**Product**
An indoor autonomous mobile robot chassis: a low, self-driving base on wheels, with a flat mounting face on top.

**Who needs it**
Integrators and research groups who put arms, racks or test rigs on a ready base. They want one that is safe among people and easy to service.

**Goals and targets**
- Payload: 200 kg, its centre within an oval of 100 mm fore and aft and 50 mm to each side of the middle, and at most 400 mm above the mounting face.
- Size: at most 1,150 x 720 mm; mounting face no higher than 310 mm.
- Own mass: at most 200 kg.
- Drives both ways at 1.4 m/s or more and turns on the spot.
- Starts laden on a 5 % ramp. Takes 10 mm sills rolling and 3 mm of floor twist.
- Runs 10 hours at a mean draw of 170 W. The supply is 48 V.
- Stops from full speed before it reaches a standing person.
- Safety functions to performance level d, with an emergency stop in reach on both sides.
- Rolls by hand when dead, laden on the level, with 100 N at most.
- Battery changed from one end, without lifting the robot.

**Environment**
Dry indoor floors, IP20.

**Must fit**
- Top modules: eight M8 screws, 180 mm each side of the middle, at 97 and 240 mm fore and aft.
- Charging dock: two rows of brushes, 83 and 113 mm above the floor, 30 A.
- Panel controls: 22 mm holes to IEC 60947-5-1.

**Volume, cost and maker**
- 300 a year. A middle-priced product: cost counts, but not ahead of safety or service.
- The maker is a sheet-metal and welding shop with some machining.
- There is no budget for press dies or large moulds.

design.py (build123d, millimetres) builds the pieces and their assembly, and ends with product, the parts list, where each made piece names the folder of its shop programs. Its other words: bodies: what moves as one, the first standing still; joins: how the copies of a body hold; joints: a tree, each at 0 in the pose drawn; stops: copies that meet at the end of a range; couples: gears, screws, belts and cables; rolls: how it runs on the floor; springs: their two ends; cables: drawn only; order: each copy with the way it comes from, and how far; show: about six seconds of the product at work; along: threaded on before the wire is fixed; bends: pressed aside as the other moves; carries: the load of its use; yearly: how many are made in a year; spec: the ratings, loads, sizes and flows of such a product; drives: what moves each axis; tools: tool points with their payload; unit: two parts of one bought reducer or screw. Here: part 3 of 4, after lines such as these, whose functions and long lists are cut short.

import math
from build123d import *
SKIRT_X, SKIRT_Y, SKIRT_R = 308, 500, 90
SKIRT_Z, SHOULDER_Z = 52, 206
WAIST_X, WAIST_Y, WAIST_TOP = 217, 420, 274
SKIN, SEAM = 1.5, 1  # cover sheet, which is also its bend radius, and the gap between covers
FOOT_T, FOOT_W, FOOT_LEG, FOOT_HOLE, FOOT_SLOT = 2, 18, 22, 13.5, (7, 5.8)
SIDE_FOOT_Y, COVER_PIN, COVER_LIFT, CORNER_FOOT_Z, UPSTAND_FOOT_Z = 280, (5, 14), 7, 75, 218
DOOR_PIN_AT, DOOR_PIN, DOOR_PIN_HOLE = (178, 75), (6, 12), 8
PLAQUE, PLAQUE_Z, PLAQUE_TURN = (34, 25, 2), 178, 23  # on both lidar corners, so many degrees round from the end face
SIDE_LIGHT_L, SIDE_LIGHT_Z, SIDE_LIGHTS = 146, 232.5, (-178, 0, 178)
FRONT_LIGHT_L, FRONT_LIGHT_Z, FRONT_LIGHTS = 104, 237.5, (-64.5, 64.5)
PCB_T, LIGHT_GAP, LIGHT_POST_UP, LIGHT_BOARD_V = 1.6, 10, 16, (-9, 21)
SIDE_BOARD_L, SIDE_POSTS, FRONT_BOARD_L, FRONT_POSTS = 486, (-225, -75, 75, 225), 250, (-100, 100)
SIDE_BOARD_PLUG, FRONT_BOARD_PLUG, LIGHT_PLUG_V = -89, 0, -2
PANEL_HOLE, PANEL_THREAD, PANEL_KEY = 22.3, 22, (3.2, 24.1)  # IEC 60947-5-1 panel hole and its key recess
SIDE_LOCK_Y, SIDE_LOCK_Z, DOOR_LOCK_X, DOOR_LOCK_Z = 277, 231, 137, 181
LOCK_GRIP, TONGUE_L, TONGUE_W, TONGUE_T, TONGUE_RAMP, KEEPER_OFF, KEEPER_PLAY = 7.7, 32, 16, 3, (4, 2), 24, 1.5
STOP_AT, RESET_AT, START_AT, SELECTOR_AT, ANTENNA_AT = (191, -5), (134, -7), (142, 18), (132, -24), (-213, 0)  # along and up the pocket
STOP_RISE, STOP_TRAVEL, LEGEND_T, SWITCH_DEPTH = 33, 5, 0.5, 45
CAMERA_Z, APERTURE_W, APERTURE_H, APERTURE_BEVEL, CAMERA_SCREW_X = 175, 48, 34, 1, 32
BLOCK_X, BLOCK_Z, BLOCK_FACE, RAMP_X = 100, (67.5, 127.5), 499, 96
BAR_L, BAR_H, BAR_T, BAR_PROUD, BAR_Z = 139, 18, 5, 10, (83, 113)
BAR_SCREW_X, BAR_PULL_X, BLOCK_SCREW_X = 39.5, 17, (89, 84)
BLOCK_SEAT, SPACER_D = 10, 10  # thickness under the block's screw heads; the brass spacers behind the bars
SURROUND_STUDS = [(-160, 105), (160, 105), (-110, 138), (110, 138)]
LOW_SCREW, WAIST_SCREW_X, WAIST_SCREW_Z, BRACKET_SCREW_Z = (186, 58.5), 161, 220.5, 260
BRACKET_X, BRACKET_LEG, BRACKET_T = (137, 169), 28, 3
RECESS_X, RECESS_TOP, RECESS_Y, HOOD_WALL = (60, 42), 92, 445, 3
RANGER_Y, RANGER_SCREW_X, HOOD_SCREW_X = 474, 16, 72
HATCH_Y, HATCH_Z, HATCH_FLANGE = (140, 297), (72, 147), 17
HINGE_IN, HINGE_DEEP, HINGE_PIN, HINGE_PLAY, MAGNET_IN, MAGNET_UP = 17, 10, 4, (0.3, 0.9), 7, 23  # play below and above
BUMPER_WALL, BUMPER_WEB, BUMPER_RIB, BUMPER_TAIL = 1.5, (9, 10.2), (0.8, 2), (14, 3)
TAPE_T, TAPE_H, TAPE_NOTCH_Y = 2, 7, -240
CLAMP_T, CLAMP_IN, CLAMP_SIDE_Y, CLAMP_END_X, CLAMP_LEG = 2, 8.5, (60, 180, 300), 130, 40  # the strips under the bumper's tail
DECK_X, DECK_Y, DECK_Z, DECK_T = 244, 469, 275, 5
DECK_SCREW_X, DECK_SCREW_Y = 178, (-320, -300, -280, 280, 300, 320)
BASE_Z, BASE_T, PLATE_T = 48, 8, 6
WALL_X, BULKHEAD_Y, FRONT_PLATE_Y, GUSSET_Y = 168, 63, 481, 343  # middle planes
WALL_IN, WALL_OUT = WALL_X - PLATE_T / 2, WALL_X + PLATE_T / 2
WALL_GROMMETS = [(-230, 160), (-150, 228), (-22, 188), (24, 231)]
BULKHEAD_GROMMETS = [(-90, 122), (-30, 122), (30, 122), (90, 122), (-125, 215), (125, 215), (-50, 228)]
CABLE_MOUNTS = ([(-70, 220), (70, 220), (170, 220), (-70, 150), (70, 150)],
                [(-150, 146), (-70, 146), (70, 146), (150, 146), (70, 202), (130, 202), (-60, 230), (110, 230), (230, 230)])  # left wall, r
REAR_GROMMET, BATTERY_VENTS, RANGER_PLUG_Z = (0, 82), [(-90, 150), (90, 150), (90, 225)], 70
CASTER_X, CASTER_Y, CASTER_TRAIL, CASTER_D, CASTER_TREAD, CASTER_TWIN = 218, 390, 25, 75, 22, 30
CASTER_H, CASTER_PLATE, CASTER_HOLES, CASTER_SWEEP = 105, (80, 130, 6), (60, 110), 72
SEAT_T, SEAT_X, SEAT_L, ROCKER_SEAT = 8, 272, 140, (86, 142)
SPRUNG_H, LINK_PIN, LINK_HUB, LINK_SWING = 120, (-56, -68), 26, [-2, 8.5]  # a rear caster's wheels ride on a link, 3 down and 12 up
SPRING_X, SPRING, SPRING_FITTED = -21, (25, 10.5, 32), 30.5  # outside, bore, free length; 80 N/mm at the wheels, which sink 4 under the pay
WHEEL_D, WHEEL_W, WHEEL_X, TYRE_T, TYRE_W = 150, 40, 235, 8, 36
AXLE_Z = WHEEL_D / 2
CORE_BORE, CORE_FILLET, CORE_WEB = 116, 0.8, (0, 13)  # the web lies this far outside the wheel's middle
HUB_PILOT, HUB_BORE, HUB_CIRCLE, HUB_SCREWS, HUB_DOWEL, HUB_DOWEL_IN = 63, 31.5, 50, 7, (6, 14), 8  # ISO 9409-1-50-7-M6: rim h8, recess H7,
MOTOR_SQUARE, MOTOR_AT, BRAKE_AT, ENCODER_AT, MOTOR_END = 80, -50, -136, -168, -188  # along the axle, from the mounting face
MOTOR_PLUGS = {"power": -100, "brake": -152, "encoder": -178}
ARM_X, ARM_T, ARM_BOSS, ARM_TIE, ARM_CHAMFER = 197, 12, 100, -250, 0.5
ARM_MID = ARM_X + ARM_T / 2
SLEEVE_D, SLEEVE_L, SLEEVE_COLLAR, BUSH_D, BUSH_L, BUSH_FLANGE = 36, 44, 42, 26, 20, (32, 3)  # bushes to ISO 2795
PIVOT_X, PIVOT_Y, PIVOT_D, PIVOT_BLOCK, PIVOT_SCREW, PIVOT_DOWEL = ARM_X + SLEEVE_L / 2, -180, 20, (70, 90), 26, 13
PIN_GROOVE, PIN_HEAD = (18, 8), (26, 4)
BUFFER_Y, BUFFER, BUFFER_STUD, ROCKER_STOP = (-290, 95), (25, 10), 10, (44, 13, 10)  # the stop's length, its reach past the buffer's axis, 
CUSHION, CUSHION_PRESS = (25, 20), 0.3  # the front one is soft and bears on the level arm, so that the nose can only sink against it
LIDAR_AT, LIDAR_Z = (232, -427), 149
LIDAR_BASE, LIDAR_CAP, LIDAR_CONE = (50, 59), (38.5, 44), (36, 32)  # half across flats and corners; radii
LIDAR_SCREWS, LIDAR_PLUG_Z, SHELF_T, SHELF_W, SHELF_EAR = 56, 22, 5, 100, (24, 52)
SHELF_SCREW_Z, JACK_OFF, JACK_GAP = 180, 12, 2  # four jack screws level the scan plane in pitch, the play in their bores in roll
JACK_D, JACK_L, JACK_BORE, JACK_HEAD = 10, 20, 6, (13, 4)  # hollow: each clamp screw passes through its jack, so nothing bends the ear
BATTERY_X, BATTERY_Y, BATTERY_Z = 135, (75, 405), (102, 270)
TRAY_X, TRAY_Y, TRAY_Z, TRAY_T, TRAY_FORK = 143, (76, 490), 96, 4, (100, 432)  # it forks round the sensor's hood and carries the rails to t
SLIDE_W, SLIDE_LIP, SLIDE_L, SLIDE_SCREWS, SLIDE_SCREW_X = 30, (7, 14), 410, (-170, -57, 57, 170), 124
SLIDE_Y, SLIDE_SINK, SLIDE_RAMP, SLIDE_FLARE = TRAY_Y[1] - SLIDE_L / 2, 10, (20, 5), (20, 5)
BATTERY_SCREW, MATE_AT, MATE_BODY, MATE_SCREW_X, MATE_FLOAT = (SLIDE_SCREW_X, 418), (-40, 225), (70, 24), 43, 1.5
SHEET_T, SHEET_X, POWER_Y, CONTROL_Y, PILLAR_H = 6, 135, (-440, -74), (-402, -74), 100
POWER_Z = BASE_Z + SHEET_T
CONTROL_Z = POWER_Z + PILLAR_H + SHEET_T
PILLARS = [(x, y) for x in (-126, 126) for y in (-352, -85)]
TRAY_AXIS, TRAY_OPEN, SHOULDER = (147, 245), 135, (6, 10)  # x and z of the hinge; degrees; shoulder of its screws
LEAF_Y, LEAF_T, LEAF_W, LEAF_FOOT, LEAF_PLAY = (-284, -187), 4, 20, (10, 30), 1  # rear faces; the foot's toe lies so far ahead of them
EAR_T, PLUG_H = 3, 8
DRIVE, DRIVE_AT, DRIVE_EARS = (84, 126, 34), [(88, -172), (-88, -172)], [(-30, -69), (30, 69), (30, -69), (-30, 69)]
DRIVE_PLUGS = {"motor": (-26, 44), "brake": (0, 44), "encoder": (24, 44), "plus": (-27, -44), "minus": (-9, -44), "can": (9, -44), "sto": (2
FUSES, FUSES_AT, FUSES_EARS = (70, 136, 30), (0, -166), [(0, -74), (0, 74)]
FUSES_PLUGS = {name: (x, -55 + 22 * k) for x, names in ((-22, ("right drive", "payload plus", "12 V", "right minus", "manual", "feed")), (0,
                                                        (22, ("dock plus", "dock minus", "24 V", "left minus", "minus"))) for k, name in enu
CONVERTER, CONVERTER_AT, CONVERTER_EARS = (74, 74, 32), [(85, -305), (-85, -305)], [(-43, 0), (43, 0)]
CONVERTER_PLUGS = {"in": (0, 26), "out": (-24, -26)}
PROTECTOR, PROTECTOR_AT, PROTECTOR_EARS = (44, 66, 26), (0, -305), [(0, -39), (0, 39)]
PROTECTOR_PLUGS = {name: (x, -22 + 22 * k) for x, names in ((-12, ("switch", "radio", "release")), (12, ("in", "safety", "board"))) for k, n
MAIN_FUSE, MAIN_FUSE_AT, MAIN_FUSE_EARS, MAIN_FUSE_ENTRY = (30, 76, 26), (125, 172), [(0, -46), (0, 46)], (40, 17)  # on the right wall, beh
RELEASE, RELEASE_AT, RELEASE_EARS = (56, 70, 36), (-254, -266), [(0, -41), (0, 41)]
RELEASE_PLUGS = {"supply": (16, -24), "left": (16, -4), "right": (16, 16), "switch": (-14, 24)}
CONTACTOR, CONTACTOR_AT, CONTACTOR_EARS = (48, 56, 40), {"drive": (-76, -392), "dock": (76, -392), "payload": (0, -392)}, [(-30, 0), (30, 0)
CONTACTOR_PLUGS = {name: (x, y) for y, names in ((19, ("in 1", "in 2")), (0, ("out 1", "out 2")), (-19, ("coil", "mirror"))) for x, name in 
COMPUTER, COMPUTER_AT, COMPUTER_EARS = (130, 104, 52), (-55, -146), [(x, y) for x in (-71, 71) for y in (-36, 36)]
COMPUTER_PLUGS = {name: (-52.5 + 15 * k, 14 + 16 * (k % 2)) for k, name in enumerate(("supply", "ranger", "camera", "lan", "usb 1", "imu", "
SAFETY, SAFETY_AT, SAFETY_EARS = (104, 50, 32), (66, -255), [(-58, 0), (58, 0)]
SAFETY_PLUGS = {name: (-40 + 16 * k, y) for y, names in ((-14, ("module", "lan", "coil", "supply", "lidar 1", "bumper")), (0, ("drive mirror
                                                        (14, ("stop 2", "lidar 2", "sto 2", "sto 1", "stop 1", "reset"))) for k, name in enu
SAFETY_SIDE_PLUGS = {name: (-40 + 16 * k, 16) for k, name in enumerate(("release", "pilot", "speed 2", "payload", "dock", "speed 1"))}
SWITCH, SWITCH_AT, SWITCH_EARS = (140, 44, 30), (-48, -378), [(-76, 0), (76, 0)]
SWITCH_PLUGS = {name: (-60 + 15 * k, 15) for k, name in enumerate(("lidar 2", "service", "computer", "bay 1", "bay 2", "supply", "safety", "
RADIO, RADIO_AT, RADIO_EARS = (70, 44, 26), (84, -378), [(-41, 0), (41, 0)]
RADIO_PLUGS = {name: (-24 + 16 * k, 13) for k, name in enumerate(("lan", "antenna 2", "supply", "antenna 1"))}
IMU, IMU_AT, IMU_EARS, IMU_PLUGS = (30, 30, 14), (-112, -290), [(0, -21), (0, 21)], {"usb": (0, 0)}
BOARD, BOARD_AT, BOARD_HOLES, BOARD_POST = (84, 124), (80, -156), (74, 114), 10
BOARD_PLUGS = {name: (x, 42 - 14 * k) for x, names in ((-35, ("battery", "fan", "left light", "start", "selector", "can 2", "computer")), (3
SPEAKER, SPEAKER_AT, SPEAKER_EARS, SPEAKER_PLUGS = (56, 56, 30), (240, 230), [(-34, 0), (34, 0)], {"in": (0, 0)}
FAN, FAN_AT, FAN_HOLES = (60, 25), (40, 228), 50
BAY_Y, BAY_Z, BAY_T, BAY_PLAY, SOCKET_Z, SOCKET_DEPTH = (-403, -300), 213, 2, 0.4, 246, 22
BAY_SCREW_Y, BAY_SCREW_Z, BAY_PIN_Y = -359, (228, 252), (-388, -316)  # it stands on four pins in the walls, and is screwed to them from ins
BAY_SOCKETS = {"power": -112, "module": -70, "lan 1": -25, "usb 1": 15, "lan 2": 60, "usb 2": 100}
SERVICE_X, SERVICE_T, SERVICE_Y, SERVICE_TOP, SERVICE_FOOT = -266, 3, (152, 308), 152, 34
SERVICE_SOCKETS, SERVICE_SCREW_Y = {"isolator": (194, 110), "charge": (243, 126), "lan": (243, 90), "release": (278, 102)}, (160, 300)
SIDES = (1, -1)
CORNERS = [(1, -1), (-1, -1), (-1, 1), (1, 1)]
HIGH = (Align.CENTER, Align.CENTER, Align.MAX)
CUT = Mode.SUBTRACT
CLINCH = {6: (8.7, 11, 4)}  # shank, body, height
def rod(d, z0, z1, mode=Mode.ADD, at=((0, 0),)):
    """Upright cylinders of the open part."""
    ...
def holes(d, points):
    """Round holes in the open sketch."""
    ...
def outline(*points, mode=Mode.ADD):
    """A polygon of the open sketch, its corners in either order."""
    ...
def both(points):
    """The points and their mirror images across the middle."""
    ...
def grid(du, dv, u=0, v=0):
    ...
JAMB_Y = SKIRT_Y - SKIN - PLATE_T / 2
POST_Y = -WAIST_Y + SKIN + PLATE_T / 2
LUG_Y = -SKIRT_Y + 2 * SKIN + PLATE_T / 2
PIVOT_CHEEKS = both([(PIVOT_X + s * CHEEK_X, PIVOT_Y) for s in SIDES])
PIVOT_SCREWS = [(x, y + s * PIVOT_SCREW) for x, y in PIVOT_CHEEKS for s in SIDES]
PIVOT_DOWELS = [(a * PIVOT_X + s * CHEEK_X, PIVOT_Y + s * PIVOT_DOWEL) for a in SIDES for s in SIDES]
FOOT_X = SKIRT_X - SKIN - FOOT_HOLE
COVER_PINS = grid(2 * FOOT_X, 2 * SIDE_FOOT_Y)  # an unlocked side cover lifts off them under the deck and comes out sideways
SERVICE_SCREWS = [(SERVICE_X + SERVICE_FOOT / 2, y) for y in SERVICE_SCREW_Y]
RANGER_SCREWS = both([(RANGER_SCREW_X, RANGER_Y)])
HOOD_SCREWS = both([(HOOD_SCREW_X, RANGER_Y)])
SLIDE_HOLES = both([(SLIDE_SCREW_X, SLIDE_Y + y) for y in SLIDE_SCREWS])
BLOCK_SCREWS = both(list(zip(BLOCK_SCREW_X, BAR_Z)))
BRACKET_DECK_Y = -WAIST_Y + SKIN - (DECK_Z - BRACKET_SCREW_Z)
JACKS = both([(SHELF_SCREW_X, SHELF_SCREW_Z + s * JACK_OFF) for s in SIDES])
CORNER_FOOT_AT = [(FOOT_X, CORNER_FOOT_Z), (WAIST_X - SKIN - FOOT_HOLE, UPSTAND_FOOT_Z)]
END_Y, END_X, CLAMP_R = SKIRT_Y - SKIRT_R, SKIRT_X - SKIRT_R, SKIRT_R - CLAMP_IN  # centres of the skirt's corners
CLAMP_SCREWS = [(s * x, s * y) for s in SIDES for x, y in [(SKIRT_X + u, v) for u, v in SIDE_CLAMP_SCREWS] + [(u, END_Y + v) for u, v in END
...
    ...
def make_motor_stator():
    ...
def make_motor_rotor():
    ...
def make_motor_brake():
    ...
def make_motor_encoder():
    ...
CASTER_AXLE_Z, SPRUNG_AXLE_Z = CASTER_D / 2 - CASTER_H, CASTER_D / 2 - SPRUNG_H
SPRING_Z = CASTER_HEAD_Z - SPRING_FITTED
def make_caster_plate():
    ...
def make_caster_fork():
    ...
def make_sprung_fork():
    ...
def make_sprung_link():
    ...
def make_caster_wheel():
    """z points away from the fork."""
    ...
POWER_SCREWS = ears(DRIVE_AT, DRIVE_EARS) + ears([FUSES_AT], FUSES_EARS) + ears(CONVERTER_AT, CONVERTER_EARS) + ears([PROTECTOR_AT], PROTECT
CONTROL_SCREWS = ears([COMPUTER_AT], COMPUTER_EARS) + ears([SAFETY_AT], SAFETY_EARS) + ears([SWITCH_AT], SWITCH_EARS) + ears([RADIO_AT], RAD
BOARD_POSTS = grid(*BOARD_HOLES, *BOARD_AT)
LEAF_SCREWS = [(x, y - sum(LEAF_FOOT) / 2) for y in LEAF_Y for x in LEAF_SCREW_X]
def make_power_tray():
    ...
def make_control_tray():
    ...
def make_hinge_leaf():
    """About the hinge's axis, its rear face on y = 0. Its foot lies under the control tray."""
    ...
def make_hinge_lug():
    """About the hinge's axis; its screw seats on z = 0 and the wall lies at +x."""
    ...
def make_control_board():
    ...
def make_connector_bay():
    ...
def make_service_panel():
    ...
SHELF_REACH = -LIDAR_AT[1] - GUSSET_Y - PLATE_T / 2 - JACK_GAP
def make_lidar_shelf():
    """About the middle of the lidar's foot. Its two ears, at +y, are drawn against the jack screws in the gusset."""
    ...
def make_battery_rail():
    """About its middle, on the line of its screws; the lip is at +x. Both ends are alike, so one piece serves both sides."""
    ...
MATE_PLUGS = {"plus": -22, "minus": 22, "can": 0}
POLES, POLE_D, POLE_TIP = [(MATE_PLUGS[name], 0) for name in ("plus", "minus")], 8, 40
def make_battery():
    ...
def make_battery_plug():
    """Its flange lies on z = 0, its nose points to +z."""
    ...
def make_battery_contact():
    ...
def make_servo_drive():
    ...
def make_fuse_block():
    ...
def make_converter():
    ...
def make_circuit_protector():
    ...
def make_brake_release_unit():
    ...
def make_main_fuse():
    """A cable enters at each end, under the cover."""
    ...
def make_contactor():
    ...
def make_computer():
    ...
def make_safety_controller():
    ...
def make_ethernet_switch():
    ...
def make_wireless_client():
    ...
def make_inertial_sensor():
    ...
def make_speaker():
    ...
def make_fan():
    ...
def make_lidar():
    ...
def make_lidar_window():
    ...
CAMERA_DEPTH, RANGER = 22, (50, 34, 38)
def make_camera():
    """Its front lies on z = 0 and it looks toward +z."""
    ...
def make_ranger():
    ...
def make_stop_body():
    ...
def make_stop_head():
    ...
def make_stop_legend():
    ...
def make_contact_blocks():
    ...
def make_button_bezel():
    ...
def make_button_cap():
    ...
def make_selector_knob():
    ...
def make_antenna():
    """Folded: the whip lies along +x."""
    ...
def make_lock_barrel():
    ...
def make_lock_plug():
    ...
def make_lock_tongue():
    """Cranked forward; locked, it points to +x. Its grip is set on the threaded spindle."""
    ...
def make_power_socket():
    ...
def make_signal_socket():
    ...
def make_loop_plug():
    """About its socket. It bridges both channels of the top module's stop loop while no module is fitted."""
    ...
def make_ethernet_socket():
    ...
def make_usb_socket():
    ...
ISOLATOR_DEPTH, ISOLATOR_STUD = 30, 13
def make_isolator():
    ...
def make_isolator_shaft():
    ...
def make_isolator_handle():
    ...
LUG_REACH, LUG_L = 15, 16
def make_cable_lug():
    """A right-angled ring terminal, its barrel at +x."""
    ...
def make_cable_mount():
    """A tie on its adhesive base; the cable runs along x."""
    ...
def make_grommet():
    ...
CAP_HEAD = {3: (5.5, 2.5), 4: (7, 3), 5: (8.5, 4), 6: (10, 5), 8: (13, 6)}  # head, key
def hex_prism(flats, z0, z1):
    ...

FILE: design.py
def make_cap_screw(d, length):
    with BuildPart() as screw:
        rod(CAP_HEAD[d][0], 0, d)
        rod(d, -length, 0)
        chamfer(screw.edges().group_by(Axis.Z)[-1] + screw.edges().group_by(Axis.Z)[0], d / 10)
        add(hex_prism(CAP_HEAD[d][1], 0.45 * d, d), mode=CUT)
    return screw.part


def make_button_screw(d, length):
    with BuildPart() as screw:
        with BuildSketch(Plane.XZ):
            with BuildLine():
                dome = RadiusArc((0.95 * d, 0.08 * d), (0.4 * d, 0.55 * d), -d)
                Polyline(dome @ 1, (0, 0.55 * d), (0, -length), (d / 2, -length), (d / 2, 0), (0.95 * d, 0), dome @ 0)
            make_face()
        revolve(axis=Axis.Z)
        add(hex_prism(d / 2 + 0.5, 0.2 * d, d), mode=CUT)
    return screw.part


def make_sunk_screw(d, length):
    with BuildPart() as screw:
        Cone(d / 2, 1.12 * d, 0.62 * d, align=HIGH)
        rod(d, -length, 0)
        add(hex_prism(0.75 * d - 0.5, -0.44 * d, 0), mode=CUT)
    return screw.part


def make_set_screw(d, length):
    with BuildPart() as screw:
        rod(d, -length, 0)
        chamfer(screw.edges().group_by(Axis.Z)[0], 0.6)
        add(hex_prism(d / 2, -0.65 * d, 0), mode=CUT)
    return screw.part


def make_jack_screw():
    """Its tip lies on z = 0."""
    flats, height = JACK_HEAD
    with BuildPart() as screw:
        rod(JACK_D, 0, JACK_L - height)
        chamfer(screw.edges().group_by(Axis.Z)[0], 0.6)
        add(hex_prism(flats, JACK_L - height, JACK_L))
        rod(JACK_BORE, 0, JACK_L, CUT)
    return screw.part


def make_shoulder_screw():
    """ISO 7379; its shoulder ends on z = 0."""
    d, length = SHOULDER
    with BuildPart() as screw:
        rod(10, length, length + 4.5)
        rod(d, 0, length)
        rod(3.86, -2.4, 0)
        rod(5, -9.5, -2.4)
        chamfer(screw.edges().group_by(Axis.Z)[-1] + screw.edges().group_by(Axis.Z)[0], 0.4)
        add(hex_prism(3, length + 2.1, length + 4.5), mode=CUT)
    return screw.part


def make_nut(d, flats, height):
    with BuildPart() as nut:
        add(hex_prism(flats, 0, height))
        rod(d, 0, height, CUT)
    return nut.part


def make_lock_nut():
    with BuildPart() as nut:
        add(hex_prism(10, 0, 5.2))
        rod(9.4, 5.2, 7)  # nylon insert
        rod(6, 0, 7, CUT)
    return nut.part


def make_ring(bore, outside, t):
    with BuildPart() as ring:
        rod(outside, 0, t)
        if bore:
            rod(bore, 0, t, CUT)
    return ring.part


def make_clinch_nut(d):
    shank, body, height = CLINCH[d]
    with BuildPart() as nut:
        rod(shank, -0.9, 0)
        rod(body, 0, height)
        rod(d, -0.9, height, CUT)
    return nut.part

def make_standoff(d, flats, height, stud):
    with BuildPart() as post:
        add(hex_prism(flats, 0, height))
        rod(d, -stud, 0)
        rod(d, height - 2.5 * d, height, CUT)
    return post.part


def make_weld_bush():
    with BuildPart() as bush:
        rod(6, 0, LIGHT_GAP)
        rod(3, LIGHT_GAP - 7, LIGHT_GAP, CUT)
    return bush.part


def make_weld_stud():
    with BuildPart() as stud:
        rod(4.5, 0, 1)
        rod(3, 0, 8)
    return stud.part


def make_dowel(d, length):
    with BuildPart() as dowel:
        rod(d, 0, length)
        chamfer(dowel.edges().filter_by(GeomType.CIRCLE), 0.5)
    return dowel.part


def make_e_clip():
    with BuildPart() as clip:
        with BuildSketch():
            Circle(3.5)
            holes(3.2, [(0, 0)])
            outline((0, 1.3), (4, 1.5), (4, -1.5), (0, -1.3), mode=CUT)
        extrude(amount=0.6)
    return clip.part


# ---------------------------------------------------------------- places

AFT, FORE, UP, DOWN = (0, 1, 0), (0, -1, 0), (0, 0, 1), (0, 0, -1)
HALF = Rot(0, 0, 180)
TURNS = (Location(), HALF)  # the left side (+x), then the right
CORNER_TURNS = (Location(), Rot(0, 180, 0), HALF, Rot(180, 0, 0))  # as CORNERS


def on(point, way, x_way=None):
    """The place whose z axis leaves the point along that way."""
    return Plane(point, x_dir=x_way or ((0, 1, 0) if way[0] else (1, 0, 0)), z_dir=way).location


def up(points, z):
    return [Pos(x, y, z) for x, y in points]


def down(points, z):
    return [on((x, y, z), DOWN) for x, y in points]


def fore(points, y):
    return [on((x, y, z), FORE) for x, z in points]


def aft(points, y):
    return [on((x, y, z), AFT) for x, z in points]


def lifted(places, z):
    return [p * Pos(0, 0, z) for p in places]


def under(places, z):
    """Upside down, z below each place."""
    return [p * Pos(0, 0, -z) * Rot(180, 0, 0) for p in places]


def twins(casters, z):
    return [p * on((CASTER_TRAIL, s * CASTER_TWIN / 2, z), (0, s, 0)) for p in casters for s in SIDES]


BASE_UNDER = BASE_Z - BASE_T
AXLES = [on((s * ARM_X, 0, AXLE_Z), (s, 0, 0), (0, s, 0)) for s in SIDES]
WHEELS = lifted(AXLES, WHEEL_X - ARM_X)
PIVOTS = [on((s * PIVOT_X, PIVOT_Y, AXLE_Z), (s, 0, 0)) for s in SIDES]
BUFFERS = [Pos(s * ARM_MID, y, z) * turn for s, turn in zip(SIDES, TURNS) for y, z in zip(BUFFER_Y, BUFFER_Z)]
CASTERS = [Pos(a * CASTER_X, b * CASTER_Y, CASTER_H if b < 0 else SPRUNG_H) * TURNS[a < 0] for a, b in CORNERS]
LIDARS = [turn * Pos(*LIDAR_AT, LIDAR_Z) for turn in TURNS]
POCKETS = [turn * POCKET.location for turn in TURNS]
STOP_LEGENDS = [p * Pos(*STOP_AT, DEEP) for p in POCKETS]
STOPS = lifted(STOP_LEGENDS, LEGEND_T)
BUTTONS = [POCKETS[0] * Pos(*RESET_AT, DEEP), POCKETS[1] * Pos(*START_AT, DEEP), POCKETS[1] * Pos(*SELECTOR_AT, DEEP)]
ANTENNAS = [p * Pos(*ANTENNA_AT, SHALLOW) for p in POCKETS]
LOCKS = [turn * on((WAIST_X, s * SIDE_LOCK_Y, SIDE_LOCK_Z), (1, 0, 0), (0, s, 0)) for turn in TURNS for s in SIDES]
LOCKS += [on((s * DOOR_LOCK_X, SKIRT_Y, DOOR_LOCK_Z), AFT, (s, 0, 0)) for s in SIDES]
SIDE_STRIPS = [turn * on((WAIST_X, 0, SIDE_LIGHT_Z), (1, 0, 0)) for turn in TURNS]
FRONT_STRIP = on((0, -WAIST_Y, FRONT_LIGHT_Z), FORE)
LIGHT_POSTS = [p * Pos(u, LIGHT_POST_UP, 0) for p, posts in zip([*SIDE_STRIPS, FRONT_STRIP], (SIDE_POSTS, SIDE_POSTS, FRONT_POSTS)) for u in posts]
LIGHT_BACK = SKIN + LIGHT_GAP + PCB_T
HINGE = (HINGE_DEEP - SKIRT_X, HATCH_Y[0] + HINGE_IN)
HINGE_LOW, HINGE_HIGH = HATCH_MID - HATCH_H / 2 - HINGE_PLAY[0], HATCH_MID + HATCH_H / 2 + HINGE_PLAY[1]
HINGE_PINS = up([HINGE], HINGE_LOW - SKIN) + down([HINGE], HINGE_HIGH + SKIN)
HATCH_STOP = on((SKIN - SKIRT_X, HATCH_Y[1] - MAGNET_IN, HATCH_MID), (1, 0, 0), FORE)
CORNER_FEET = [on((a * x, b * (GUSSET_Y - PLATE_T / 2), z), (0, -b, 0), (a, 0, 0)) for a, b in CORNERS for x, z in CORNER_FOOT_AT]
GUSSETS = [Pos(0, b * GUSSET_Y, 0) * TURNS[a < 0] for a, b in CORNERS]
JACK_TIPS = [p * q for p in LIDARS for q in aft([(x, z - LIDAR_Z) for x, z in JACKS], SHELF_REACH)]
BAY_SCREWS = [on((s * (WALL_IN - BAY_PLAY - BAY_T), BAY_SCREW_Y, z), (-s, 0, 0)) for s in SIDES for z in BAY_SCREW_Z]
HINGE_SEATS = [on((TRAY_AXIS[0], y, TRAY_AXIS[1]), (0, s, 0)) for y, s in zip((LEAF_Y[0] - LEAF_T - LEAF_PLAY, LEAF_Y[1] + LEAF_PLAY), SIDES)]  # the leaves lie between the lugs
MAIN_FUSE_PLACE = on((-WALL_OUT, *MAIN_FUSE_AT), (-1, 0, 0), UP)
FRONT_PLATE_FACE = -FRONT_PLATE_Y - PLATE_T / 2
BAR_FACE = -BLOCK_FACE - BAR_PROUD
BAR_LUGS = [on((s * BAR_SCREW_X, FRONT_PLATE_FACE, z), AFT, (-s, 0, 0)) for s, z in zip(SIDES, BAR_Z)]  # minus, plus
BAR_SCREWS = both([(BAR_SCREW_X, z) for z in BAR_Z])
CAMERA = on((0, FRONT_PLATE_FACE + PLATE_T, CAMERA_Z), FORE)
MATE = on((MATE_AT[0], BULKHEAD_Y + PLATE_T / 2, MATE_AT[1]), AFT)
FAN_PLACE = on((FAN_AT[0], PLATE_T / 2 - BULKHEAD_Y, FAN_AT[1]), AFT)
BAY = {name: on((x, BAY_Y[1] - BAY_T, SOCKET_Z), FORE) for name, x in BAY_SOCKETS.items()}
SERVICE = {name: on((SERVICE_X, y, z), (-1, 0, 0)) for name, (y, z) in SERVICE_SOCKETS.items()}
GROMMETS = [on((s * WALL_X, y, z), (1, 0, 0)) for s in SIDES for y, z in WALL_GROMMETS] + aft(BULKHEAD_GROMMETS, -BULKHEAD_Y) + aft([REAR_GROMMET], BULKHEAD_Y)
BOARD_Z = CONTROL_Z + BOARD_POST

if __name__ == "__main__":
    def each(piece, places):
        return [place * piece for place in places]

    panel_nut, washer = make_nut(PANEL_THREAD, 27, 4), make_ring(6.4, 12, 1.6)
    power_socket, ethernet_socket, foot, front_wall, cap = make_power_socket(), make_ethernet_socket(), make_cover_foot(), make_front_corner_wall(), make_button_cap()
    bezel, blocks, knob = make_button_bezel(), make_contact_blocks(), make_selector_knob()
    assembly = Compound(children=[
        Pos(0, 0, BASE_Z) * make_base_plate(),  # Base plate-1
        *each(make_long_wall(), [Pos(s * WALL_X, 0, 0) for s in SIDES]),  # Long wall
        Pos(0, -BULKHEAD_Y, 0) * make_front_bulkhead(),  # Front bulkhead-1
        Pos(0, BULKHEAD_Y, 0) * make_rear_bulkhead(),  # Rear bulkhead-1
        Pos(0, -FRONT_PLATE_Y, 0) * make_front_plate(),  # Front plate-1
        *each(make_caster_seat(), CASTERS[2:]),  # Caster seat
        *each(make_front_gusset(), GUSSETS[:2]),  # Front gusset
        *each(make_gusset(), GUSSETS[2:]),  # Gusset
        *each(make_top_rail(), lifted(TURNS, DECK_Z)),  # Top rail
        *each(make_rocker_stop(), BUFFERS),  # Rocker stop
        *each(make_lock_keeper(), [turn * Pos(0, s * (SIDE_LOCK_Y + KEEPER_OFF), 0) for turn in TURNS for s in SIDES]),  # Lock keeper
        *each(make_hinge_lug(), HINGE_SEATS),  # Hinge lug
        *each(make_front_post(), [Pos(0, POST_Y, 0) * turn for turn in TURNS]),  # Front post
        *each(make_front_lug(), [Pos(0, LUG_Y, 0) * turn for turn in TURNS]),  # Front lug
        *each(make_door_jamb(), [Pos(0, JAMB_Y, 0) * turn for turn in TURNS]),  # Door jamb
        Location() * make_battery_tray(),  # Battery tray-1
        *each(make_clinch_nut(6), down(both([BATTERY_SCREW]), TRAY_Z - TRAY_T)),  # Battery nut
        *each(make_dowel(*COVER_PIN), up(COVER_PINS, BASE_UNDER)),  # Cover pin
        *each(make_dowel(*COVER_PIN), [on((s * WALL_OUT, y, BAY_Z - COVER_PIN[0] / 2), (-s, 0, 0)) for s in SIDES for y in BAY_PIN_Y]),  # Bay pin
        *each(make_grommet(), GROMMETS),  # Grommet
        *each(make_cable_mount(), [on((s * WALL_OUT, y, z), (s, 0, 0)) for s, mounts in zip(SIDES, CABLE_MOUNTS) for y, z in mounts]),  # Cable mount

        *each(make_caster_plate(), CASTERS[:2]),  # Caster plate
        *each(make_caster_fork(), CASTERS[:2]),  # Caster fork
        *each(make_caster_wheel(), twins(CASTERS[:2], CASTER_AXLE_Z)),  # Caster wheel
        *each(make_caster_plate(), CASTERS[2:]),  # Sprung caster plate
        *each(make_sprung_fork(), CASTERS[2:]),  # Sprung caster fork
        *each(make_sprung_link(), CASTERS[2:]),  # Sprung caster link
        *each(make_ring(SPRING[1], SPRING[0], SPRING_FITTED), [p * Pos(SPRING_X, 0, SPRING_Z) for p in CASTERS[2:]]),  # Caster spring
        *each(make_caster_wheel(), twins(CASTERS[2:], SPRUNG_AXLE_Z)),  # Sprung caster wheel
        *each(make_cap_screw(8, 14), [p * q for p in CASTERS for q in down(grid(*CASTER_HOLES), -CASTER_PLATE[2])]),  # Caster screw

        *each(make_dowel(*HUB_DOWEL), up(PIVOT_DOWELS, BASE_UNDER)),  # Pivot dowel
        *each(make_pivot_block(), [on((s * PIVOT_X, PIVOT_Y, AXLE_Z), (s, 0, 0), (0, s, 0)) for s in SIDES]),  # Pivot block
        *each(make_cap_screw(8, 20), down(PIVOT_SCREWS, BASE_UNDER)),  # Pivot block screw
        *each(make_pivot_pin(), lifted(PIVOTS, PIVOT_BLOCK[1] / 2)),  # Pivot pin
        *each(make_set_screw(6, 16), down(PIVOT_CHEEKS, AXLE_Z - PIN_GROOVE[0] / 2 - 16)),  # Pin set screw
        *each(make_swing_arm(), [on((s * ARM_MID, 0, AXLE_Z), (1, 0, 0)) for s in SIDES]),  # Swing arm
        *each(make_pivot_sleeve(), PIVOTS),  # Pivot sleeve
        *each(make_pivot_bush(), lifted(PIVOTS, SLEEVE_L / 2) + under(PIVOTS, SLEEVE_L / 2)),  # Pivot bush
        *each(make_rocker_seat(), [Pos(s * CASTER_X, -CASTER_Y, CASTER_H + SEAT_T / 2) * turn for s, turn in zip(SIDES, CORNER_TURNS)]),  # Rocker seat
        *each(make_gearbox_case(), AXLES),  # Gearbox case
        *each(make_gearbox_output(), AXLES),  # Gearbox output
        *each(make_motor_stator(), AXLES),  # Motor stator
        *each(make_motor_rotor(), AXLES),  # Motor rotor
        *each(make_motor_brake(), AXLES),  # Motor brake
        *each(make_motor_encoder(), AXLES),  # Motor encoder
        *each(make_cap_screw(6, 20), [p * q for p in AXLES for q in up(GEAR_SCREWS, ARM_T)]),  # Gearbox screw
        *each(make_dowel(*HUB_DOWEL), [p * q for p in AXLES for q in up(WHEEL_DOWEL, OUTPUT_AT - HUB_DOWEL_IN)]),  # Wheel dowel
        *each(make_wheel_core(), WHEELS),  # Wheel core
        *each(make_tyre(), WHEELS),  # Tyre
        *each(make_cap_screw(6, 20), [p * q for p in WHEELS for q in up(WHEEL_SCREWS, CORE_WEB[1])]),  # Wheel screw
        *each(make_rocker_buffer(*CUSHION), BUFFERS[::2]),  # Rocker cushion
        *each(make_rocker_buffer(*BUFFER), BUFFERS[1::2]),  # Rocker buffer

        on((0, FRONT_PLATE_FACE, BLOCK_MID), FORE) * make_contact_block(),  # Contact block-1
        *each(make_ring(6.4, SPACER_D, BLOCK_T + BAR_PROUD - BAR_T), fore(BAR_SCREWS, FRONT_PLATE_FACE)),  # Bar spacer
        *each(make_contact_bar(), fore([(0, z) for z in BAR_Z], BAR_FACE)),  # Contact bar
        *each(make_sunk_screw(6, 35), fore(BAR_SCREWS, BAR_FACE)),  # Bar screw
        *each(make_cable_lug(), BAR_LUGS),  # Cable lug
        *each(washer, aft([(-s * BAR_SCREW_X, z) for s, z in zip(SIDES, BAR_Z)], FRONT_PLATE_FACE)),  # Bar washer
        *each(make_lock_nut(), aft(BAR_SCREWS, FRONT_PLATE_FACE + 1.6)),  # Bar nut
        *each(make_cap_screw(4, 16), fore(BLOCK_SCREWS, FRONT_PLATE_FACE - BLOCK_SEAT)),  # Block screw
        CAMERA * make_camera(),  # Camera-1
        CAMERA * Pos(0, 0, PLATE_T) * make_camera_hood(),  # Camera hood-1
        *each(make_cap_screw(3, 16), fore(both([(CAMERA_SCREW_X, CAMERA_Z)]), FRONT_PLATE_FACE - HOOD_WALL)),  # Camera screw
        Pos(0, RANGER_Y, BASE_Z) * make_ranger_hood(),  # Ranger hood-1
        *each(make_cap_screw(4, 8), up(HOOD_SCREWS, BASE_Z + HOOD_WALL)),  # Hood screw
        Pos(0, RANGER_Y, BASE_Z) * make_ranger(),  # Rear range sensor-1
        *each(make_cap_screw(4, 16), down(RANGER_SCREWS, BASE_UNDER)),  # Ranger screw
        *each(make_lidar_shelf(), LIDARS),  # Lidar shelf
        *each(make_lidar(), LIDARS),  # Lidar
        *each(make_lidar_window(), LIDARS),  # Lidar window
        *each(make_cap_screw(5, 12), [p * q for p in LIDARS for q in down(grid(LIDAR_SCREWS, LIDAR_SCREWS), -SHELF_T)]),  # Lidar screw
        *each(make_jack_screw(), JACK_TIPS),  # Jack screw
        *each(make_nut(JACK_D, 16, 5), lifted(JACK_TIPS, JACK_GAP + PLATE_T)),  # Jack nut
        *each(make_cap_screw(5, 25), lifted(JACK_TIPS, JACK_L)),  # Shelf screw

        *each(make_battery_rail(), [Pos(s * SLIDE_SCREW_X, SLIDE_Y, TRAY_Z) * TURNS[s < 0] for s in SIDES]),  # Battery rail
        *each(make_sunk_screw(4, 10), up(SLIDE_HOLES, BATTERY_Z[0] - 0.5)),  # Rail screw
        Location() * make_battery(),  # Battery-1
        *each(make_cap_screw(6, 20), up(both([BATTERY_SCREW]), BATTERY_Z[0] + 3)),  # Battery screw
        MATE * make_battery_plug(),  # Battery plug-1
        *each(make_battery_contact(), [MATE * p for p in up(POLES, 0)]),  # Battery contact
        *each(make_cap_screw(4, 8), [MATE * p for p in up(both([(MATE_SCREW_X, 0)]), EAR_T)]),  # Plug screw
        FAN_PLACE * make_fan(),  # Fan-1
        *each(make_cap_screw(4, 16), [FAN_PLACE * p for p in down(grid(FAN_HOLES, FAN_HOLES), -PLATE_T)]),  # Fan screw
        Pos(*SPEAKER_AT, BASE_Z) * make_speaker(),  # Speaker-1
        *each(make_cap_screw(4, 8), up(ears([SPEAKER_AT], SPEAKER_EARS), BASE_Z + EAR_T)),  # Speaker screw
        Pos(*RELEASE_AT, BASE_Z) * make_brake_release_unit(),  # Brake release unit-1
        *each(make_cap_screw(4, 8), up(ears([RELEASE_AT], RELEASE_EARS), BASE_Z + EAR_T)),  # Release unit screw
        MAIN_FUSE_PLACE * make_main_fuse(),  # Main fuse-1
        *each(make_cap_screw(4, 8), [MAIN_FUSE_PLACE * p for p in up(MAIN_FUSE_EARS, EAR_T)]),  # Fuse screw
        Pos(0, 0, POWER_Z) * make_power_tray(),  # Power tray-1
        *each(make_servo_drive(), up(DRIVE_AT, POWER_Z)),  # Servo drive
        Pos(*FUSES_AT, POWER_Z) * make_fuse_block(),  # Fuse block-1
        Pos(*PROTECTOR_AT, POWER_Z) * make_circuit_protector(),  # Circuit protector-1
        Pos(*CONVERTER_AT[0], POWER_Z) * make_converter(),  # Converter 24 V-1
        Pos(*CONVERTER_AT[1], POWER_Z) * make_converter(),  # Converter 12 V-1
        *each(make_contactor(), up(CONTACTOR_AT.values(), POWER_Z)),  # Contactor
        *each(make_cap_screw(4, 8), up(POWER_SCREWS, POWER_Z + EAR_T)),  # Power tray screw
        *each(make_standoff(6, 10, PILLAR_H, 14), up(PILLARS, POWER_Z)),  # Tray pillar
        Pos(0, 0, CONTROL_Z) * make_control_tray(),  # Control tray-1
        Pos(*COMPUTER_AT, CONTROL_Z) * make_computer(),  # Computer-1
        Pos(*SAFETY_AT, CONTROL_Z) * make_safety_controller(),  # Safety controller-1
        Pos(*SWITCH_AT, CONTROL_Z) * make_ethernet_switch(),  # Ethernet switch-1
        Pos(*RADIO_AT, CONTROL_Z) * make_wireless_client(),  # Wireless client-1
        Pos(*IMU_AT, CONTROL_Z) * make_inertial_sensor(),  # Inertial sensor-1
        *each(make_cap_screw(4, 8), up(CONTROL_SCREWS, CONTROL_Z + EAR_T)),  # Control tray screw
        *each(make_standoff(3, 5.5, BOARD_POST, 6), up(BOARD_POSTS, CONTROL_Z)),  # Board post
        Pos(*BOARD_AT, BOARD_Z) * make_control_board(),  # Control board-1
        *each(make_cap_screw(3, 6), up(BOARD_POSTS, BOARD_Z + PCB_T)),  # Board screw
        *each(make_hinge_leaf(), [Pos(TRAY_AXIS[0], y, TRAY_AXIS[1]) for y in LEAF_Y]),  # Hinge leaf
        *each(make_cap_screw(4, 10), down(LEAF_SCREWS, CONTROL_Z - SHEET_T - LEAF_T)),  # Leaf screw
        *each(make_shoulder_screw(), HINGE_SEATS),  # Hinge screw
        *each(make_cap_screw(6, 16), up(PILLARS, CONTROL_Z)),  # Pillar screw
        Location() * make_connector_bay(),  # Connector bay-1
        *each(make_cap_screw(4, 8), BAY_SCREWS),  # Bay screw
        Location() * make_service_panel(),  # Service panel-1
        *each(make_cap_screw(4, 8), up(SERVICE_SCREWS, BASE_Z + SERVICE_T)),  # Service screw
        *each(power_socket, [BAY["power"], SERVICE["charge"]]),  # Power socket
        BAY["module"] * make_signal_socket(),  # Signal socket-1
        BAY["module"] * make_loop_plug(),  # Loop plug-1
        *each(ethernet_socket, [BAY["lan 1"], BAY["lan 2"], SERVICE["lan"]]),  # Ethernet socket
        *each(make_usb_socket(), [BAY["usb 1"], BAY["usb 2"]]),  # USB socket
        *each(panel_nut, under(BAY.values(), BAY_T) + under([SERVICE["charge"], SERVICE["lan"]], SERVICE_T)),  # Socket nut
        SERVICE["isolator"] * make_isolator(),  # Isolator-1
        SERVICE["isolator"] * panel_nut,  # Isolator nut-1
        SERVICE["isolator"] * make_isolator_shaft(),  # Isolator shaft-1
        SERVICE["isolator"] * make_isolator_handle(),  # Isolator handle-1
        SERVICE["isolator"] * Pos(0, 0, 19) * make_cap_screw(3, 8),  # Handle screw-1
        SERVICE["release"] * bezel,  # Release bezel-1
        SERVICE["release"] * knob,  # Release knob-1
        SERVICE["release"] * blocks,  # Release contacts-1
        *each(panel_nut, under([SERVICE["release"]], SERVICE_T)),  # Release nut

        Pos(0, 0, BUMPER_MID) * make_tape_switch(),  # Tape switch-1
        *each(make_side_bumper(), [turn * Pos(SKIRT_X, 0, 0) for turn in TURNS]),  # Side bumper
        *each(make_end_bumper(), [turn * Pos(0, END_Y, 0) for turn in TURNS]),  # End bumper
        *each(make_side_clamp(), [turn * Pos(SKIRT_X, 0, TAIL_Z) for turn in TURNS]),  # Side clamp
        *each(make_end_clamp(), [turn * Pos(0, END_Y, TAIL_Z) for turn in TURNS]),  # End clamp
        *each(make_button_screw(4, 12), down(CLAMP_SCREWS, TAIL_Z - CLAMP_T)),  # Clamp screw
        *each(front_wall, [Pos(0, 0, CORNER_Z) * turn for turn in CORNER_TURNS[:2]]),  # Front corner wall
        Pos(0, 0, CORNER_Z) * CORNER_TURNS[2] * make_rear_lidar_wall(),  # Rear lidar wall-1
        Pos(0, 0, CORNER_Z) * CORNER_TURNS[3] * make_rear_plain_wall(),  # Rear plain wall-1
        Pos(0, 0, SHOULDER_Z - SKIN / 2) * CORNER_TURNS[0] * make_front_lidar_top(),  # Front lidar top-1

        Pos(0, 0, SHOULDER_Z - SKIN / 2) * CORNER_TURNS[1] * make_front_plain_top(),  # Front plain top-1
        Pos(0, 0, SHOULDER_Z - SKIN / 2) * CORNER_TURNS[2] * make_rear_lidar_top(),  # Rear lidar top-1
        Pos(0, 0, SHOULDER_Z - SKIN / 2) * CORNER_TURNS[3] * make_rear_plain_top(),  # Rear plain top-1
        *each(make_corner_upstand(), [Pos(0, 0, UPSTAND_Z) * turn for turn in CORNER_TURNS]),  # Corner upstand
        *each(foot, CORNER_FEET),  # Corner foot
        *each(make_corner_plaque(), [turn * Pos(END_X, -END_Y, PLAQUE_Z) * Rot(0, 0, PLAQUE_TURN) for turn in TURNS]),  # Corner plaque
        *each(make_button_screw(5, 8), lifted(CORNER_FEET, FOOT_T)),  # Foot screw
        Location() * make_side_cover(),  # Side cover-1
        HALF * make_hatch_side_cover(),  # Hatch side cover-1
        POCKETS[0] * make_reset_pocket(),  # Reset pocket-1
        POCKETS[1] * make_start_pocket(),  # Start pocket-1
        Location() * make_front_cover(),  # Front cover-1
        HALF * make_rear_door(),  # Rear door-1
        *each(foot, [turn * Pos(FOOT_X, s * SIDE_FOOT_Y, BASE_Z) for turn in TURNS for s in SIDES]),  # Cover foot
        *each(make_dowel(*DOOR_PIN), fore(both([DOOR_PIN_AT]), SKIRT_Y - SKIN)),  # Door pin
        Pos(*HINGE, HATCH_MID) * HALF * make_hatch(),  # Hatch-1
        *each(make_hatch_lug(), [Pos(*HINGE, HINGE_LOW) * CORNER_TURNS[1], Pos(*HINGE, HINGE_HIGH) * HALF]),  # Hatch lug
        *each(make_hatch_pin(), HINGE_PINS),  # Hatch pin
        *each(make_e_clip(), [p * HALF for p in lifted(HINGE_PINS, HATCH_PIN_GRIP + 0.05)]),  # Hatch clip
        HATCH_STOP * make_hatch_stop(),  # Hatch stop-1
        HATCH_STOP * Pos(0, -MAGNET_UP, 0) * make_ring(0, 10, 3),  # Hatch magnet-1
        Pos(0, SKIN - SKIRT_Y, 0) * make_charging_surround(),  # Charging surround-1
        *each(make_weld_stud(), aft(SURROUND_STUDS, SKIN - SKIRT_Y)),  # Surround stud
        *each(make_ring(3.2, 7, 0.5), aft(SURROUND_STUDS, 2 * SKIN - SKIRT_Y)),  # Surround washer
        *each(make_nut(3, 5.5, 2.4), aft(SURROUND_STUDS, 2 * SKIN + 0.5 - SKIRT_Y)),  # Surround nut
        on((0, -SKIRT_Y, CAMERA_Z), FORE) * make_camera_window(),  # Camera window-1
        *each(make_button_screw(4, 8), fore(both([LOW_SCREW]), -SKIRT_Y) + fore(both([(WAIST_SCREW_X, WAIST_SCREW_Z)]), -WAIST_Y)),  # Front cover screw
        *each(make_side_diffuser(), [p * Pos(u, 0, 0) for p in SIDE_STRIPS for u in SIDE_LIGHTS]),  # Side diffuser
        *each(make_front_diffuser(), [FRONT_STRIP * Pos(u, 0, 0) for u in FRONT_LIGHTS]),  # Front diffuser
        *each(make_weld_bush(), under(LIGHT_POSTS, SKIN)),  # Light post
        *each(make_side_light_board(), lifted(SIDE_STRIPS, -LIGHT_BACK)),  # Side light board
        FRONT_STRIP * Pos(0, 0, -LIGHT_BACK) * make_front_light_board(),  # Front light board-1
        *each(make_button_screw(3, 6), under(LIGHT_POSTS, LIGHT_BACK)),  # Light screw
        *each(make_lock_barrel(), LOCKS),  # Lock barrel
        *each(make_lock_plug(), LOCKS),  # Lock plug
        *each(make_lock_tongue(), LOCKS),  # Lock tongue
        *each(panel_nut, [p * Rot(0, 0, 90) for p in under(LOCKS, SKIN)]),  # Lock nut
        *each(make_stop_legend(), STOP_LEGENDS),  # Stop legend
        *each(make_stop_body(), STOPS),  # Stop body
        *each(make_stop_head(), STOPS),  # Stop head
        *each(blocks, STOPS),  # Stop contacts
        *each(panel_nut, under(STOP_LEGENDS, SKIN)),  # Stop nut
        *each(bezel, BUTTONS[:2]),  # Button bezel
        BUTTONS[0] * cap,  # Reset button-1
        BUTTONS[1] * cap,  # Start button-1
        *each(blocks, BUTTONS[:2]),  # Button contacts
        *each(panel_nut, under(BUTTONS[:2], SKIN)),  # Button nut
        BUTTONS[2] * bezel,  # Selector bezel-1
        BUTTONS[2] * knob,  # Selector knob-1
        BUTTONS[2] * blocks,  # Selector contacts-1
        *each(panel_nut, under(BUTTONS[2:], SKIN)),  # Selector nut
        *each(make_antenna(), ANTENNAS),  # Antenna
        *each(make_nut(6, 10, 3), under(ANTENNAS, SKIN)),  # Antenna nut

        Pos(0, 0, DECK_Z) * make_deck(),  # Deck-1
        *each(make_sunk_screw(6, 16), up(both([(DECK_SCREW_X, y) for y in DECK_SCREW_Y]), DECK_Z + DECK_T)),  # Deck screw
        *each(make_deck_bracket(), [Pos(WAIST_SCREW_X, SKIN - WAIST_Y, DECK_Z), on((-WAIST_SCREW_X, SKIN - WAIST_Y, DECK_Z), AFT, (-1, 0, 0))]),  # Deck bracket
        *each(make_button_screw(4, 8), down(both([(WAIST_SCREW_X, BRACKET_DECK_Y)]), DECK_Z - BRACKET_T) + fore(both([(WAIST_SCREW_X, BRACKET_SCREW_Z)]), SKIN - WAIST_Y - BRACKET_T)),  # Bracket screw
    ])


# ---------------------------------------------------------------- wiring
# Each lead to a cover has slack, so that the cover comes away far enough to be unplugged.
# Every lead that leaves the control tray does so along its hinge's axis, with slack for the whole swing; the bay's leads unplug from above.
# Ties on the walls keep the long runs off the drive units; the ties that bundle the other leads to these are left out

NAMES = ("left", "right")
LEAD_IN, BEND, HEADER_H = 12, 3.4, 7  # straight behind a slanted terminal; bend radius in diameters; plugs on the boards
FREE_LOOP = 1  # a motor lead hangs free through its first bend


def at(place, x=0, y=0, z=0):
    return [round(v, 3) for v in (place * Pos(x, y, z)).position]


def axis_of(place, sign=1):
    return [round(sign * (b - a), 4) for a, b in zip(at(place), at(place, z=1))]


def behind(place, depth, x=0, y=0):
    """A terminal on the back of a panel part."""
    return "chassis", at(place, x, y, -depth), axis_of(place, -1)


def on_top(name, place, z, plugs):
    return {f"{name} {plug}": ("chassis", (place[0] + x, place[1] + y, z), UP) for plug, (x, y) in plugs.items()}


def in_side(name, place, size, plugs, facing):
    return {f"{name} {plug}": ("chassis", (place[0] + x, place[1] + facing * (size[1] / 2 + PLUG_H), CONTROL_Z + z), (0, facing, 0)) for plug, (x, z) in plugs.items()}


POWER_TOP, CONTROL_TOP = POWER_Z + PLUG_H, CONTROL_Z + PLUG_H
PORTS = {
    **on_top("block", FUSES_AT, POWER_TOP + FUSES[2], FUSES_PLUGS),
    **on_top("protector", PROTECTOR_AT, POWER_TOP + PROTECTOR[2], PROTECTOR_PLUGS),
    **on_top("release", RELEASE_AT, BASE_Z + PLUG_H + RELEASE[2], RELEASE_PLUGS),
    **{f"main fuse {name}": ("chassis", at(MAIN_FUSE_PLACE, 0, s * MAIN_FUSE_ENTRY[0], MAIN_FUSE_ENTRY[1]), (0, s, 0)) for name, s in zip(("out", "in"), SIDES)},
    **on_top("24 V", CONVERTER_AT[0], POWER_TOP + CONVERTER[2], CONVERTER_PLUGS),
    **on_top("12 V", CONVERTER_AT[1], POWER_TOP + CONVERTER[2], CONVERTER_PLUGS),
    **{port: end for name, place in CONTACTOR_AT.items() for port, end in on_top(f"{name} contactor", place, POWER_TOP + CONTACTOR[2], CONTACTOR_PLUGS).items()},
    **on_top("safety", SAFETY_AT, CONTROL_TOP + SAFETY[2], SAFETY_PLUGS),
    **on_top("imu", IMU_AT, CONTROL_TOP + IMU[2], IMU_PLUGS),
    **on_top("board", BOARD_AT, BOARD_Z + PCB_T + HEADER_H, BOARD_PLUGS),
    **on_top("speaker", SPEAKER_AT, BASE_Z + PLUG_H + SPEAKER[2], SPEAKER_PLUGS),
    **in_side("computer", COMPUTER_AT, COMPUTER, COMPUTER_PLUGS, -1),
    **in_side("safety", SAFETY_AT, SAFETY, SAFETY_SIDE_PLUGS, -1),
    **in_side("switch", SWITCH_AT, SWITCH, SWITCH_PLUGS, 1),
    **in_side("radio", RADIO_AT, RADIO, RADIO_PLUGS, 1),
    **{f"battery {plug}": behind(MATE, 18, x) for plug, x in MATE_PLUGS.items()},
    **{f"bay {name}": behind(place, SOCKET_DEPTH) for name, place in BAY.items() if name != "power"},
    **{f"bay {name}": behind(BAY["power"], SOCKET_DEPTH, 0, 4 * s) for name, s in zip(("plus", "minus"), SIDES)},
    **{f"service {name}": behind(SERVICE[name], SOCKET_DEPTH) for name in ("charge", "lan")},
    "service pilot": behind(SERVICE["charge"], SOCKET_DEPTH, 0, -6),
    **{f"release {name}": behind(SERVICE["release"], SWITCH_DEPTH, 5 * s) for name, s in zip(("NO", "NC"), SIDES)},
    **{name: ("chassis", at(BUTTONS[2], -10, 8 * s, 9 - SWITCH_DEPTH), AFT) for name, s in zip(("selector", "selector power"), SIDES)},
    **{f"isolator {name}": behind(SERVICE["isolator"], ISOLATOR_DEPTH, s * ISOLATOR_STUD) for name, s in zip(("in", "out"), SIDES)},
    **{f"{side} stop": ("chassis", at(place, 10, 0, 9 - SWITCH_DEPTH), way) for side, place, way in zip(NAMES, STOPS, (AFT, FORE))},
    **{name: behind(place, SWITCH_DEPTH, 5) for name, place in zip(("reset", "start"), BUTTONS)},
    **{f"{name} bar": ("chassis", at(place, LUG_REACH, 0, LUG_L), AFT) for name, place in zip(("minus", "plus"), BAR_LUGS)},
    "camera": behind(CAMERA, CAMERA_DEPTH),
    "ranger": ("chassis", (0, RANGER_Y - RANGER[1] / 2, RANGER_PLUG_Z), FORE),
    "fan": ("chassis", at(FAN_PLACE, FAN[0] / 2, 0, FAN[1] - 8), (1, 0, 0)),
    "bumper": ("chassis", (SKIRT_X + BUMPER_WEB[1], TAPE_NOTCH_Y, BUMPER_MID), (-1, 0, 0)),
    "front light": ("chassis", at(FRONT_STRIP, FRONT_BOARD_PLUG, LIGHT_BOARD_V[0], PCB_T + 2.5 - LIGHT_BACK), DOWN),
}
for k, side in enumerate(NAMES):
    PORTS |= on_top(f"{side} drive", DRIVE_AT[k], POWER_TOP + DRIVE[2], DRIVE_PLUGS)
    PORTS |= {f"{side} motor {plug}": (f"{side} arm", at(AXLES[k], 0, MOTOR_SQUARE / 2 + 12, z), UP) for plug, z in MOTOR_PLUGS.items()}
    PORTS |= {f"lidar {k + 1} {plug}": ("chassis", at(LIDARS[k], x, LIDAR_BASE[0] + 14, LIDAR_PLUG_Z), (0, SIDES[k], 0)) for plug, x in (("supply", 10), ("lan", -10))}
    PORTS |= {f"{side} antenna": behind(ANTENNAS[k], 9), f"{side} light": behind(SIDE_STRIPS[k], LIGHT_BACK + HEADER_H, SIDE_BOARD_PLUG, LIGHT_PLUG_V)}


def lead(d, colour, start, way, end):
    """A cable between two terminals. Each word of its way is a straight run to that x, y or z; a bare letter means the far terminal's."""
    (body, a, out), (_, b, back) = PORTS[start], PORTS[end]
    points, last = [Vector(a)], [Vector(b)]
    for ends, axis in ((points, out), (last, back)):
        if max(map(abs, axis)) < 1:
            ends.append(ends[0] + Vector(axis) * LEAD_IN)
    for word in way.split():
        point = dict(zip("xyz", points[-1]))
        point |= {move[0]: float(move[1:]) if move[1:] else getattr(last[-1], move.upper()) for move in word.split("/")}
        points.append(Vector(*point.values()))
    points += last[::-1]
    runs = [(q - p).normalized() for p, q in zip(points, points[1:])]
    backs = [0, *(BEND * d * math.tan(math.radians(u.get_angle(v)) / 2) for u, v in zip(runs, runs[1:])), 0]
    fits = [min(1, ((q - p).length - 1) / (s + t)) for p, q, s, t in zip(points, points[1:], backs, backs[1:])]
    through = []
    for k, (corner, u, v) in enumerate(zip(points[1:], runs, runs[1:])):
        t = backs[k + 1] * min(fits[k:k + 2])
        through += [(corner - u * t, u), (corner + v * t, v)]
    through = through[FREE_LOOP * (body != "chassis"):] + [(points[-1], runs[-1])]
    return {"d": d, "finish": f"{colour} rubber", "through": [[body, list(a), list(out)]] + [["chassis", [round(c, 2) for c in p], [round(c, 4) for c in u]] for p, u in through]}


# Rails
#   48 V     battery, 45 Ah, 120 A peak > main fuse 100 A > isolator > fuse block, in 16 mm2; the minus returns to the block's bus
#            the worst sum is 108 A for seconds (drives 80, payload 20, converters 8) and 68 A lasting
#   on, off  the selector's first contact enables the block's outlets; at off they drop after 60 s, in which the computer halts
#   drives   each its own outlet of the block, 25 A lasting and 40 A for 10 s > its pole of the drive contactor > servo drive, 20 A rated and
#            40 A peak > minus bus, in 6 mm2
#   payload  block, 20 A > payload contactor, which breaks plus and minus > female socket in the connector bay, in 6 mm2. The safety controller
#            shuts the contactor with the outlet off, then enables the outlet, whose soft start charges the module's capacitors
#   dock     contact bars > dock contactor, which breaks plus and minus > diode inlet of the block, 30 A, in 6 mm2; the bars are dead off the dock
#   manual   female socket behind the hatch > diode inlet of the block, 20 A; it charges a flat or switched-off robot and is never live by itself
#   24 V     converter, 10 A > circuit protector > control board 2 A, safety controller 4 A (lidars, brakes, contactors), and 1 A each
#            for Ethernet switch, wireless client and brake release unit
#   12 V     converter, 10 A, in 1.5 mm2 > computer 3 A, whose USB ports give 5 V to the camera, the rear range sensor and the inertial sensor
# Each consumer, its driver or input, and its cable
#   motors            its servo drive, three phases and earth, 4 mm2, orange
#   brakes            its servo drive's brake output, 24 V 0.5 A, black; they close when the output drops
#   brake release     the switch behind the hatch feeds both brakes from the release unit's own battery, for an hour, through a diode in each drive;
#                     its NC contact holds the torque off. The robot then rolls with 75 N, also with a flat pack or a stop pressed
#   encoders          its servo drive, 5 V, sine and cosine, green; each drive passes them on to the safety controller's speed monitor, green
#   servo drives      CAN from the control board, which terminates the bus, purple; 24 V, stop request and two torque-off channels from the safety controller, yellow
#   stop buttons      safety controller, two NC channels each, yellow. It opens the payload's outlet and contactor and the module's stop contacts at once,
#                     has the drives brake at 1.2 m/s2 (stop category 1), and after 1.5 s at most takes the torque off and opens the drive contactor
#   bumper, reset     safety controller inputs, yellow; the bumper stops at once by the brakes (category 0)
#   top module        its stop loop in and two stop contacts out, safety controller, yellow; with no module, the loop plug bridges both channels
#   lidars            24 V, two field outputs and the field selection at the safety controller, yellow; Ethernet, blue. The field follows the monitored
#                     speed and direction: 1.5 m at 1.5 m/s, for 0.18 in 0.12 s of response, 0.94 of braking and a tenth more, 0.10 of tolerance and
#                     0.15 for the feet. The docking field is allowed to 0.05 m/s only: that stop takes 4.3 mm, and the bars lie 6 behind the bumper's nose
#   contactors        coils of drive and payload at the safety controller, and all three mirror contacts, each at an input of its own, yellow. It takes
#                     no reset until drive and payload contactor have opened, and does not drive with the dock contactor shut or a charger's pilot in
#   start, selector   control board inputs, grey
#   lights, fan, speaker, dock contactor's coil   control board, low-side 24 V outputs, grey
#   battery's BMS     CAN from the control board, purple
CABLES = [
    # motors, each with a free loop over its swing arm
    lead(11, "orange", "left motor power", "z215 x28/y-20 z135 y-75 x/y", "left drive motor"),
    lead(11, "orange", "right motor power", "z215 x-28/y-20 z135 y-78 x/y/z146", "right drive motor"),
    lead(5, "green", "left motor encoder", "z166 y-54 x74 z120 y x", "left drive encoder"),
    lead(5, "green", "right motor encoder", "z166 y-54 z120 y x", "right drive encoder"),
    lead(4, "black", "left motor brake", "z162 y-54 z118 x y", "left drive brake"),
    lead(4, "black", "right motor brake", "z162 y-54 z116 x y", "right drive brake"),
    # 48 V, single cores
    lead(7, "red", "battery plus", "y22 x z", "main fuse in"),
    lead(7, "red", "main fuse out", "y z", "isolator in"),
    lead(7, "red", "isolator out", "x-202 z202 x-178/y150 y-30 x-90 z130 y x", "block feed"),
    lead(7, "black", "battery minus", "y23 z190 x0/z170 z133 y-35 x17/y-55 y-80 x/y-95 y", "block minus"),
    lead(5, "red", "block left drive", "z120 x y", "drive contactor in 2"),
    lead(5, "red", "drive contactor out 2", "z125 y x", "left drive plus"),
    lead(5, "black", "block left minus", "z114 x y", "left drive minus"),
    lead(5, "red", "block right drive", "z120 y x", "drive contactor in 1"),
    lead(5, "red", "drive contactor out 1", "z120 y-350 x-105/y-330 y-260 x/y-245 y", "right drive plus"),
    lead(5, "black", "block right minus", "z114 x y", "right drive minus"),
    lead(5, "red", "block payload plus", "z130 y-230 y-240/z125 y-330 x/y-345 y", "payload contactor in 1"),
    lead(5, "red", "payload contactor out 1", "z125 x-160 y-262 z x", "bay plus"),
    lead(5, "black", "block payload minus", "z120 y-230 x/y-245 y", "payload contactor in 2"),
    lead(5, "black", "payload contactor out 2", "z130 y-360 y-340/z150 y-262 x-155 z x", "bay minus"),
    lead(5, "red", "block dock plus", "z120 x y", "dock contactor in 1"),
    lead(5, "red", "dock contactor out 1", "z130 x y-430 y-450/z", "plus bar"),
    lead(5, "black", "block dock minus", "z120 y x", "dock contactor in 2"),
    lead(5, "black", "dock contactor out 2", "z120 y-430 x z", "minus bar"),
    # 48 V, 24 V and 12 V, each with plus and minus in one sheath, on two-pole plugs
    lead(7, "black", "block manual", "z135 x-80 y-234 x-125 x-145/z146 x-178 y180 y/z", "service charge"),
    lead(5, "black", "block 24 V", "z120 x y", "24 V in"),
    lead(5, "black", "block 12 V", "z112 x y", "12 V in"),
    lead(4, "grey", "block enable", "z150 y-215 x-150 x-160/z155 x-178 y-95 x z", "selector power"),
    lead(5, "black", "24 V out", "z112 y-290 x y", "protector in"),
    lead(4, "black", "protector board", "z115 y z150 x150 z235 x", "board supply"),
    lead(4, "black", "protector safety", "z105 x155 y-265 z240 x z215 y/z205", "safety supply"),
    lead(4, "black", "protector radio", "z145 x90 x100/y-310 x150 y-280 z170 x160/z185 z255 x110 z220 y-290/z205 z y-320 x/y-340", "radio supply"),
    lead(4, "black", "protector switch", "z115 x75 y-260 x155 z240 x z205 y-330 z", "switch supply"),
    lead(4, "black", "protector release", "z120 y-245 z150 x y", "release supply"),
    lead(4, "black", "12 V out", "z135 x-60 y-255 x150 z160 x145/z170 z235 x z", "computer supply"),
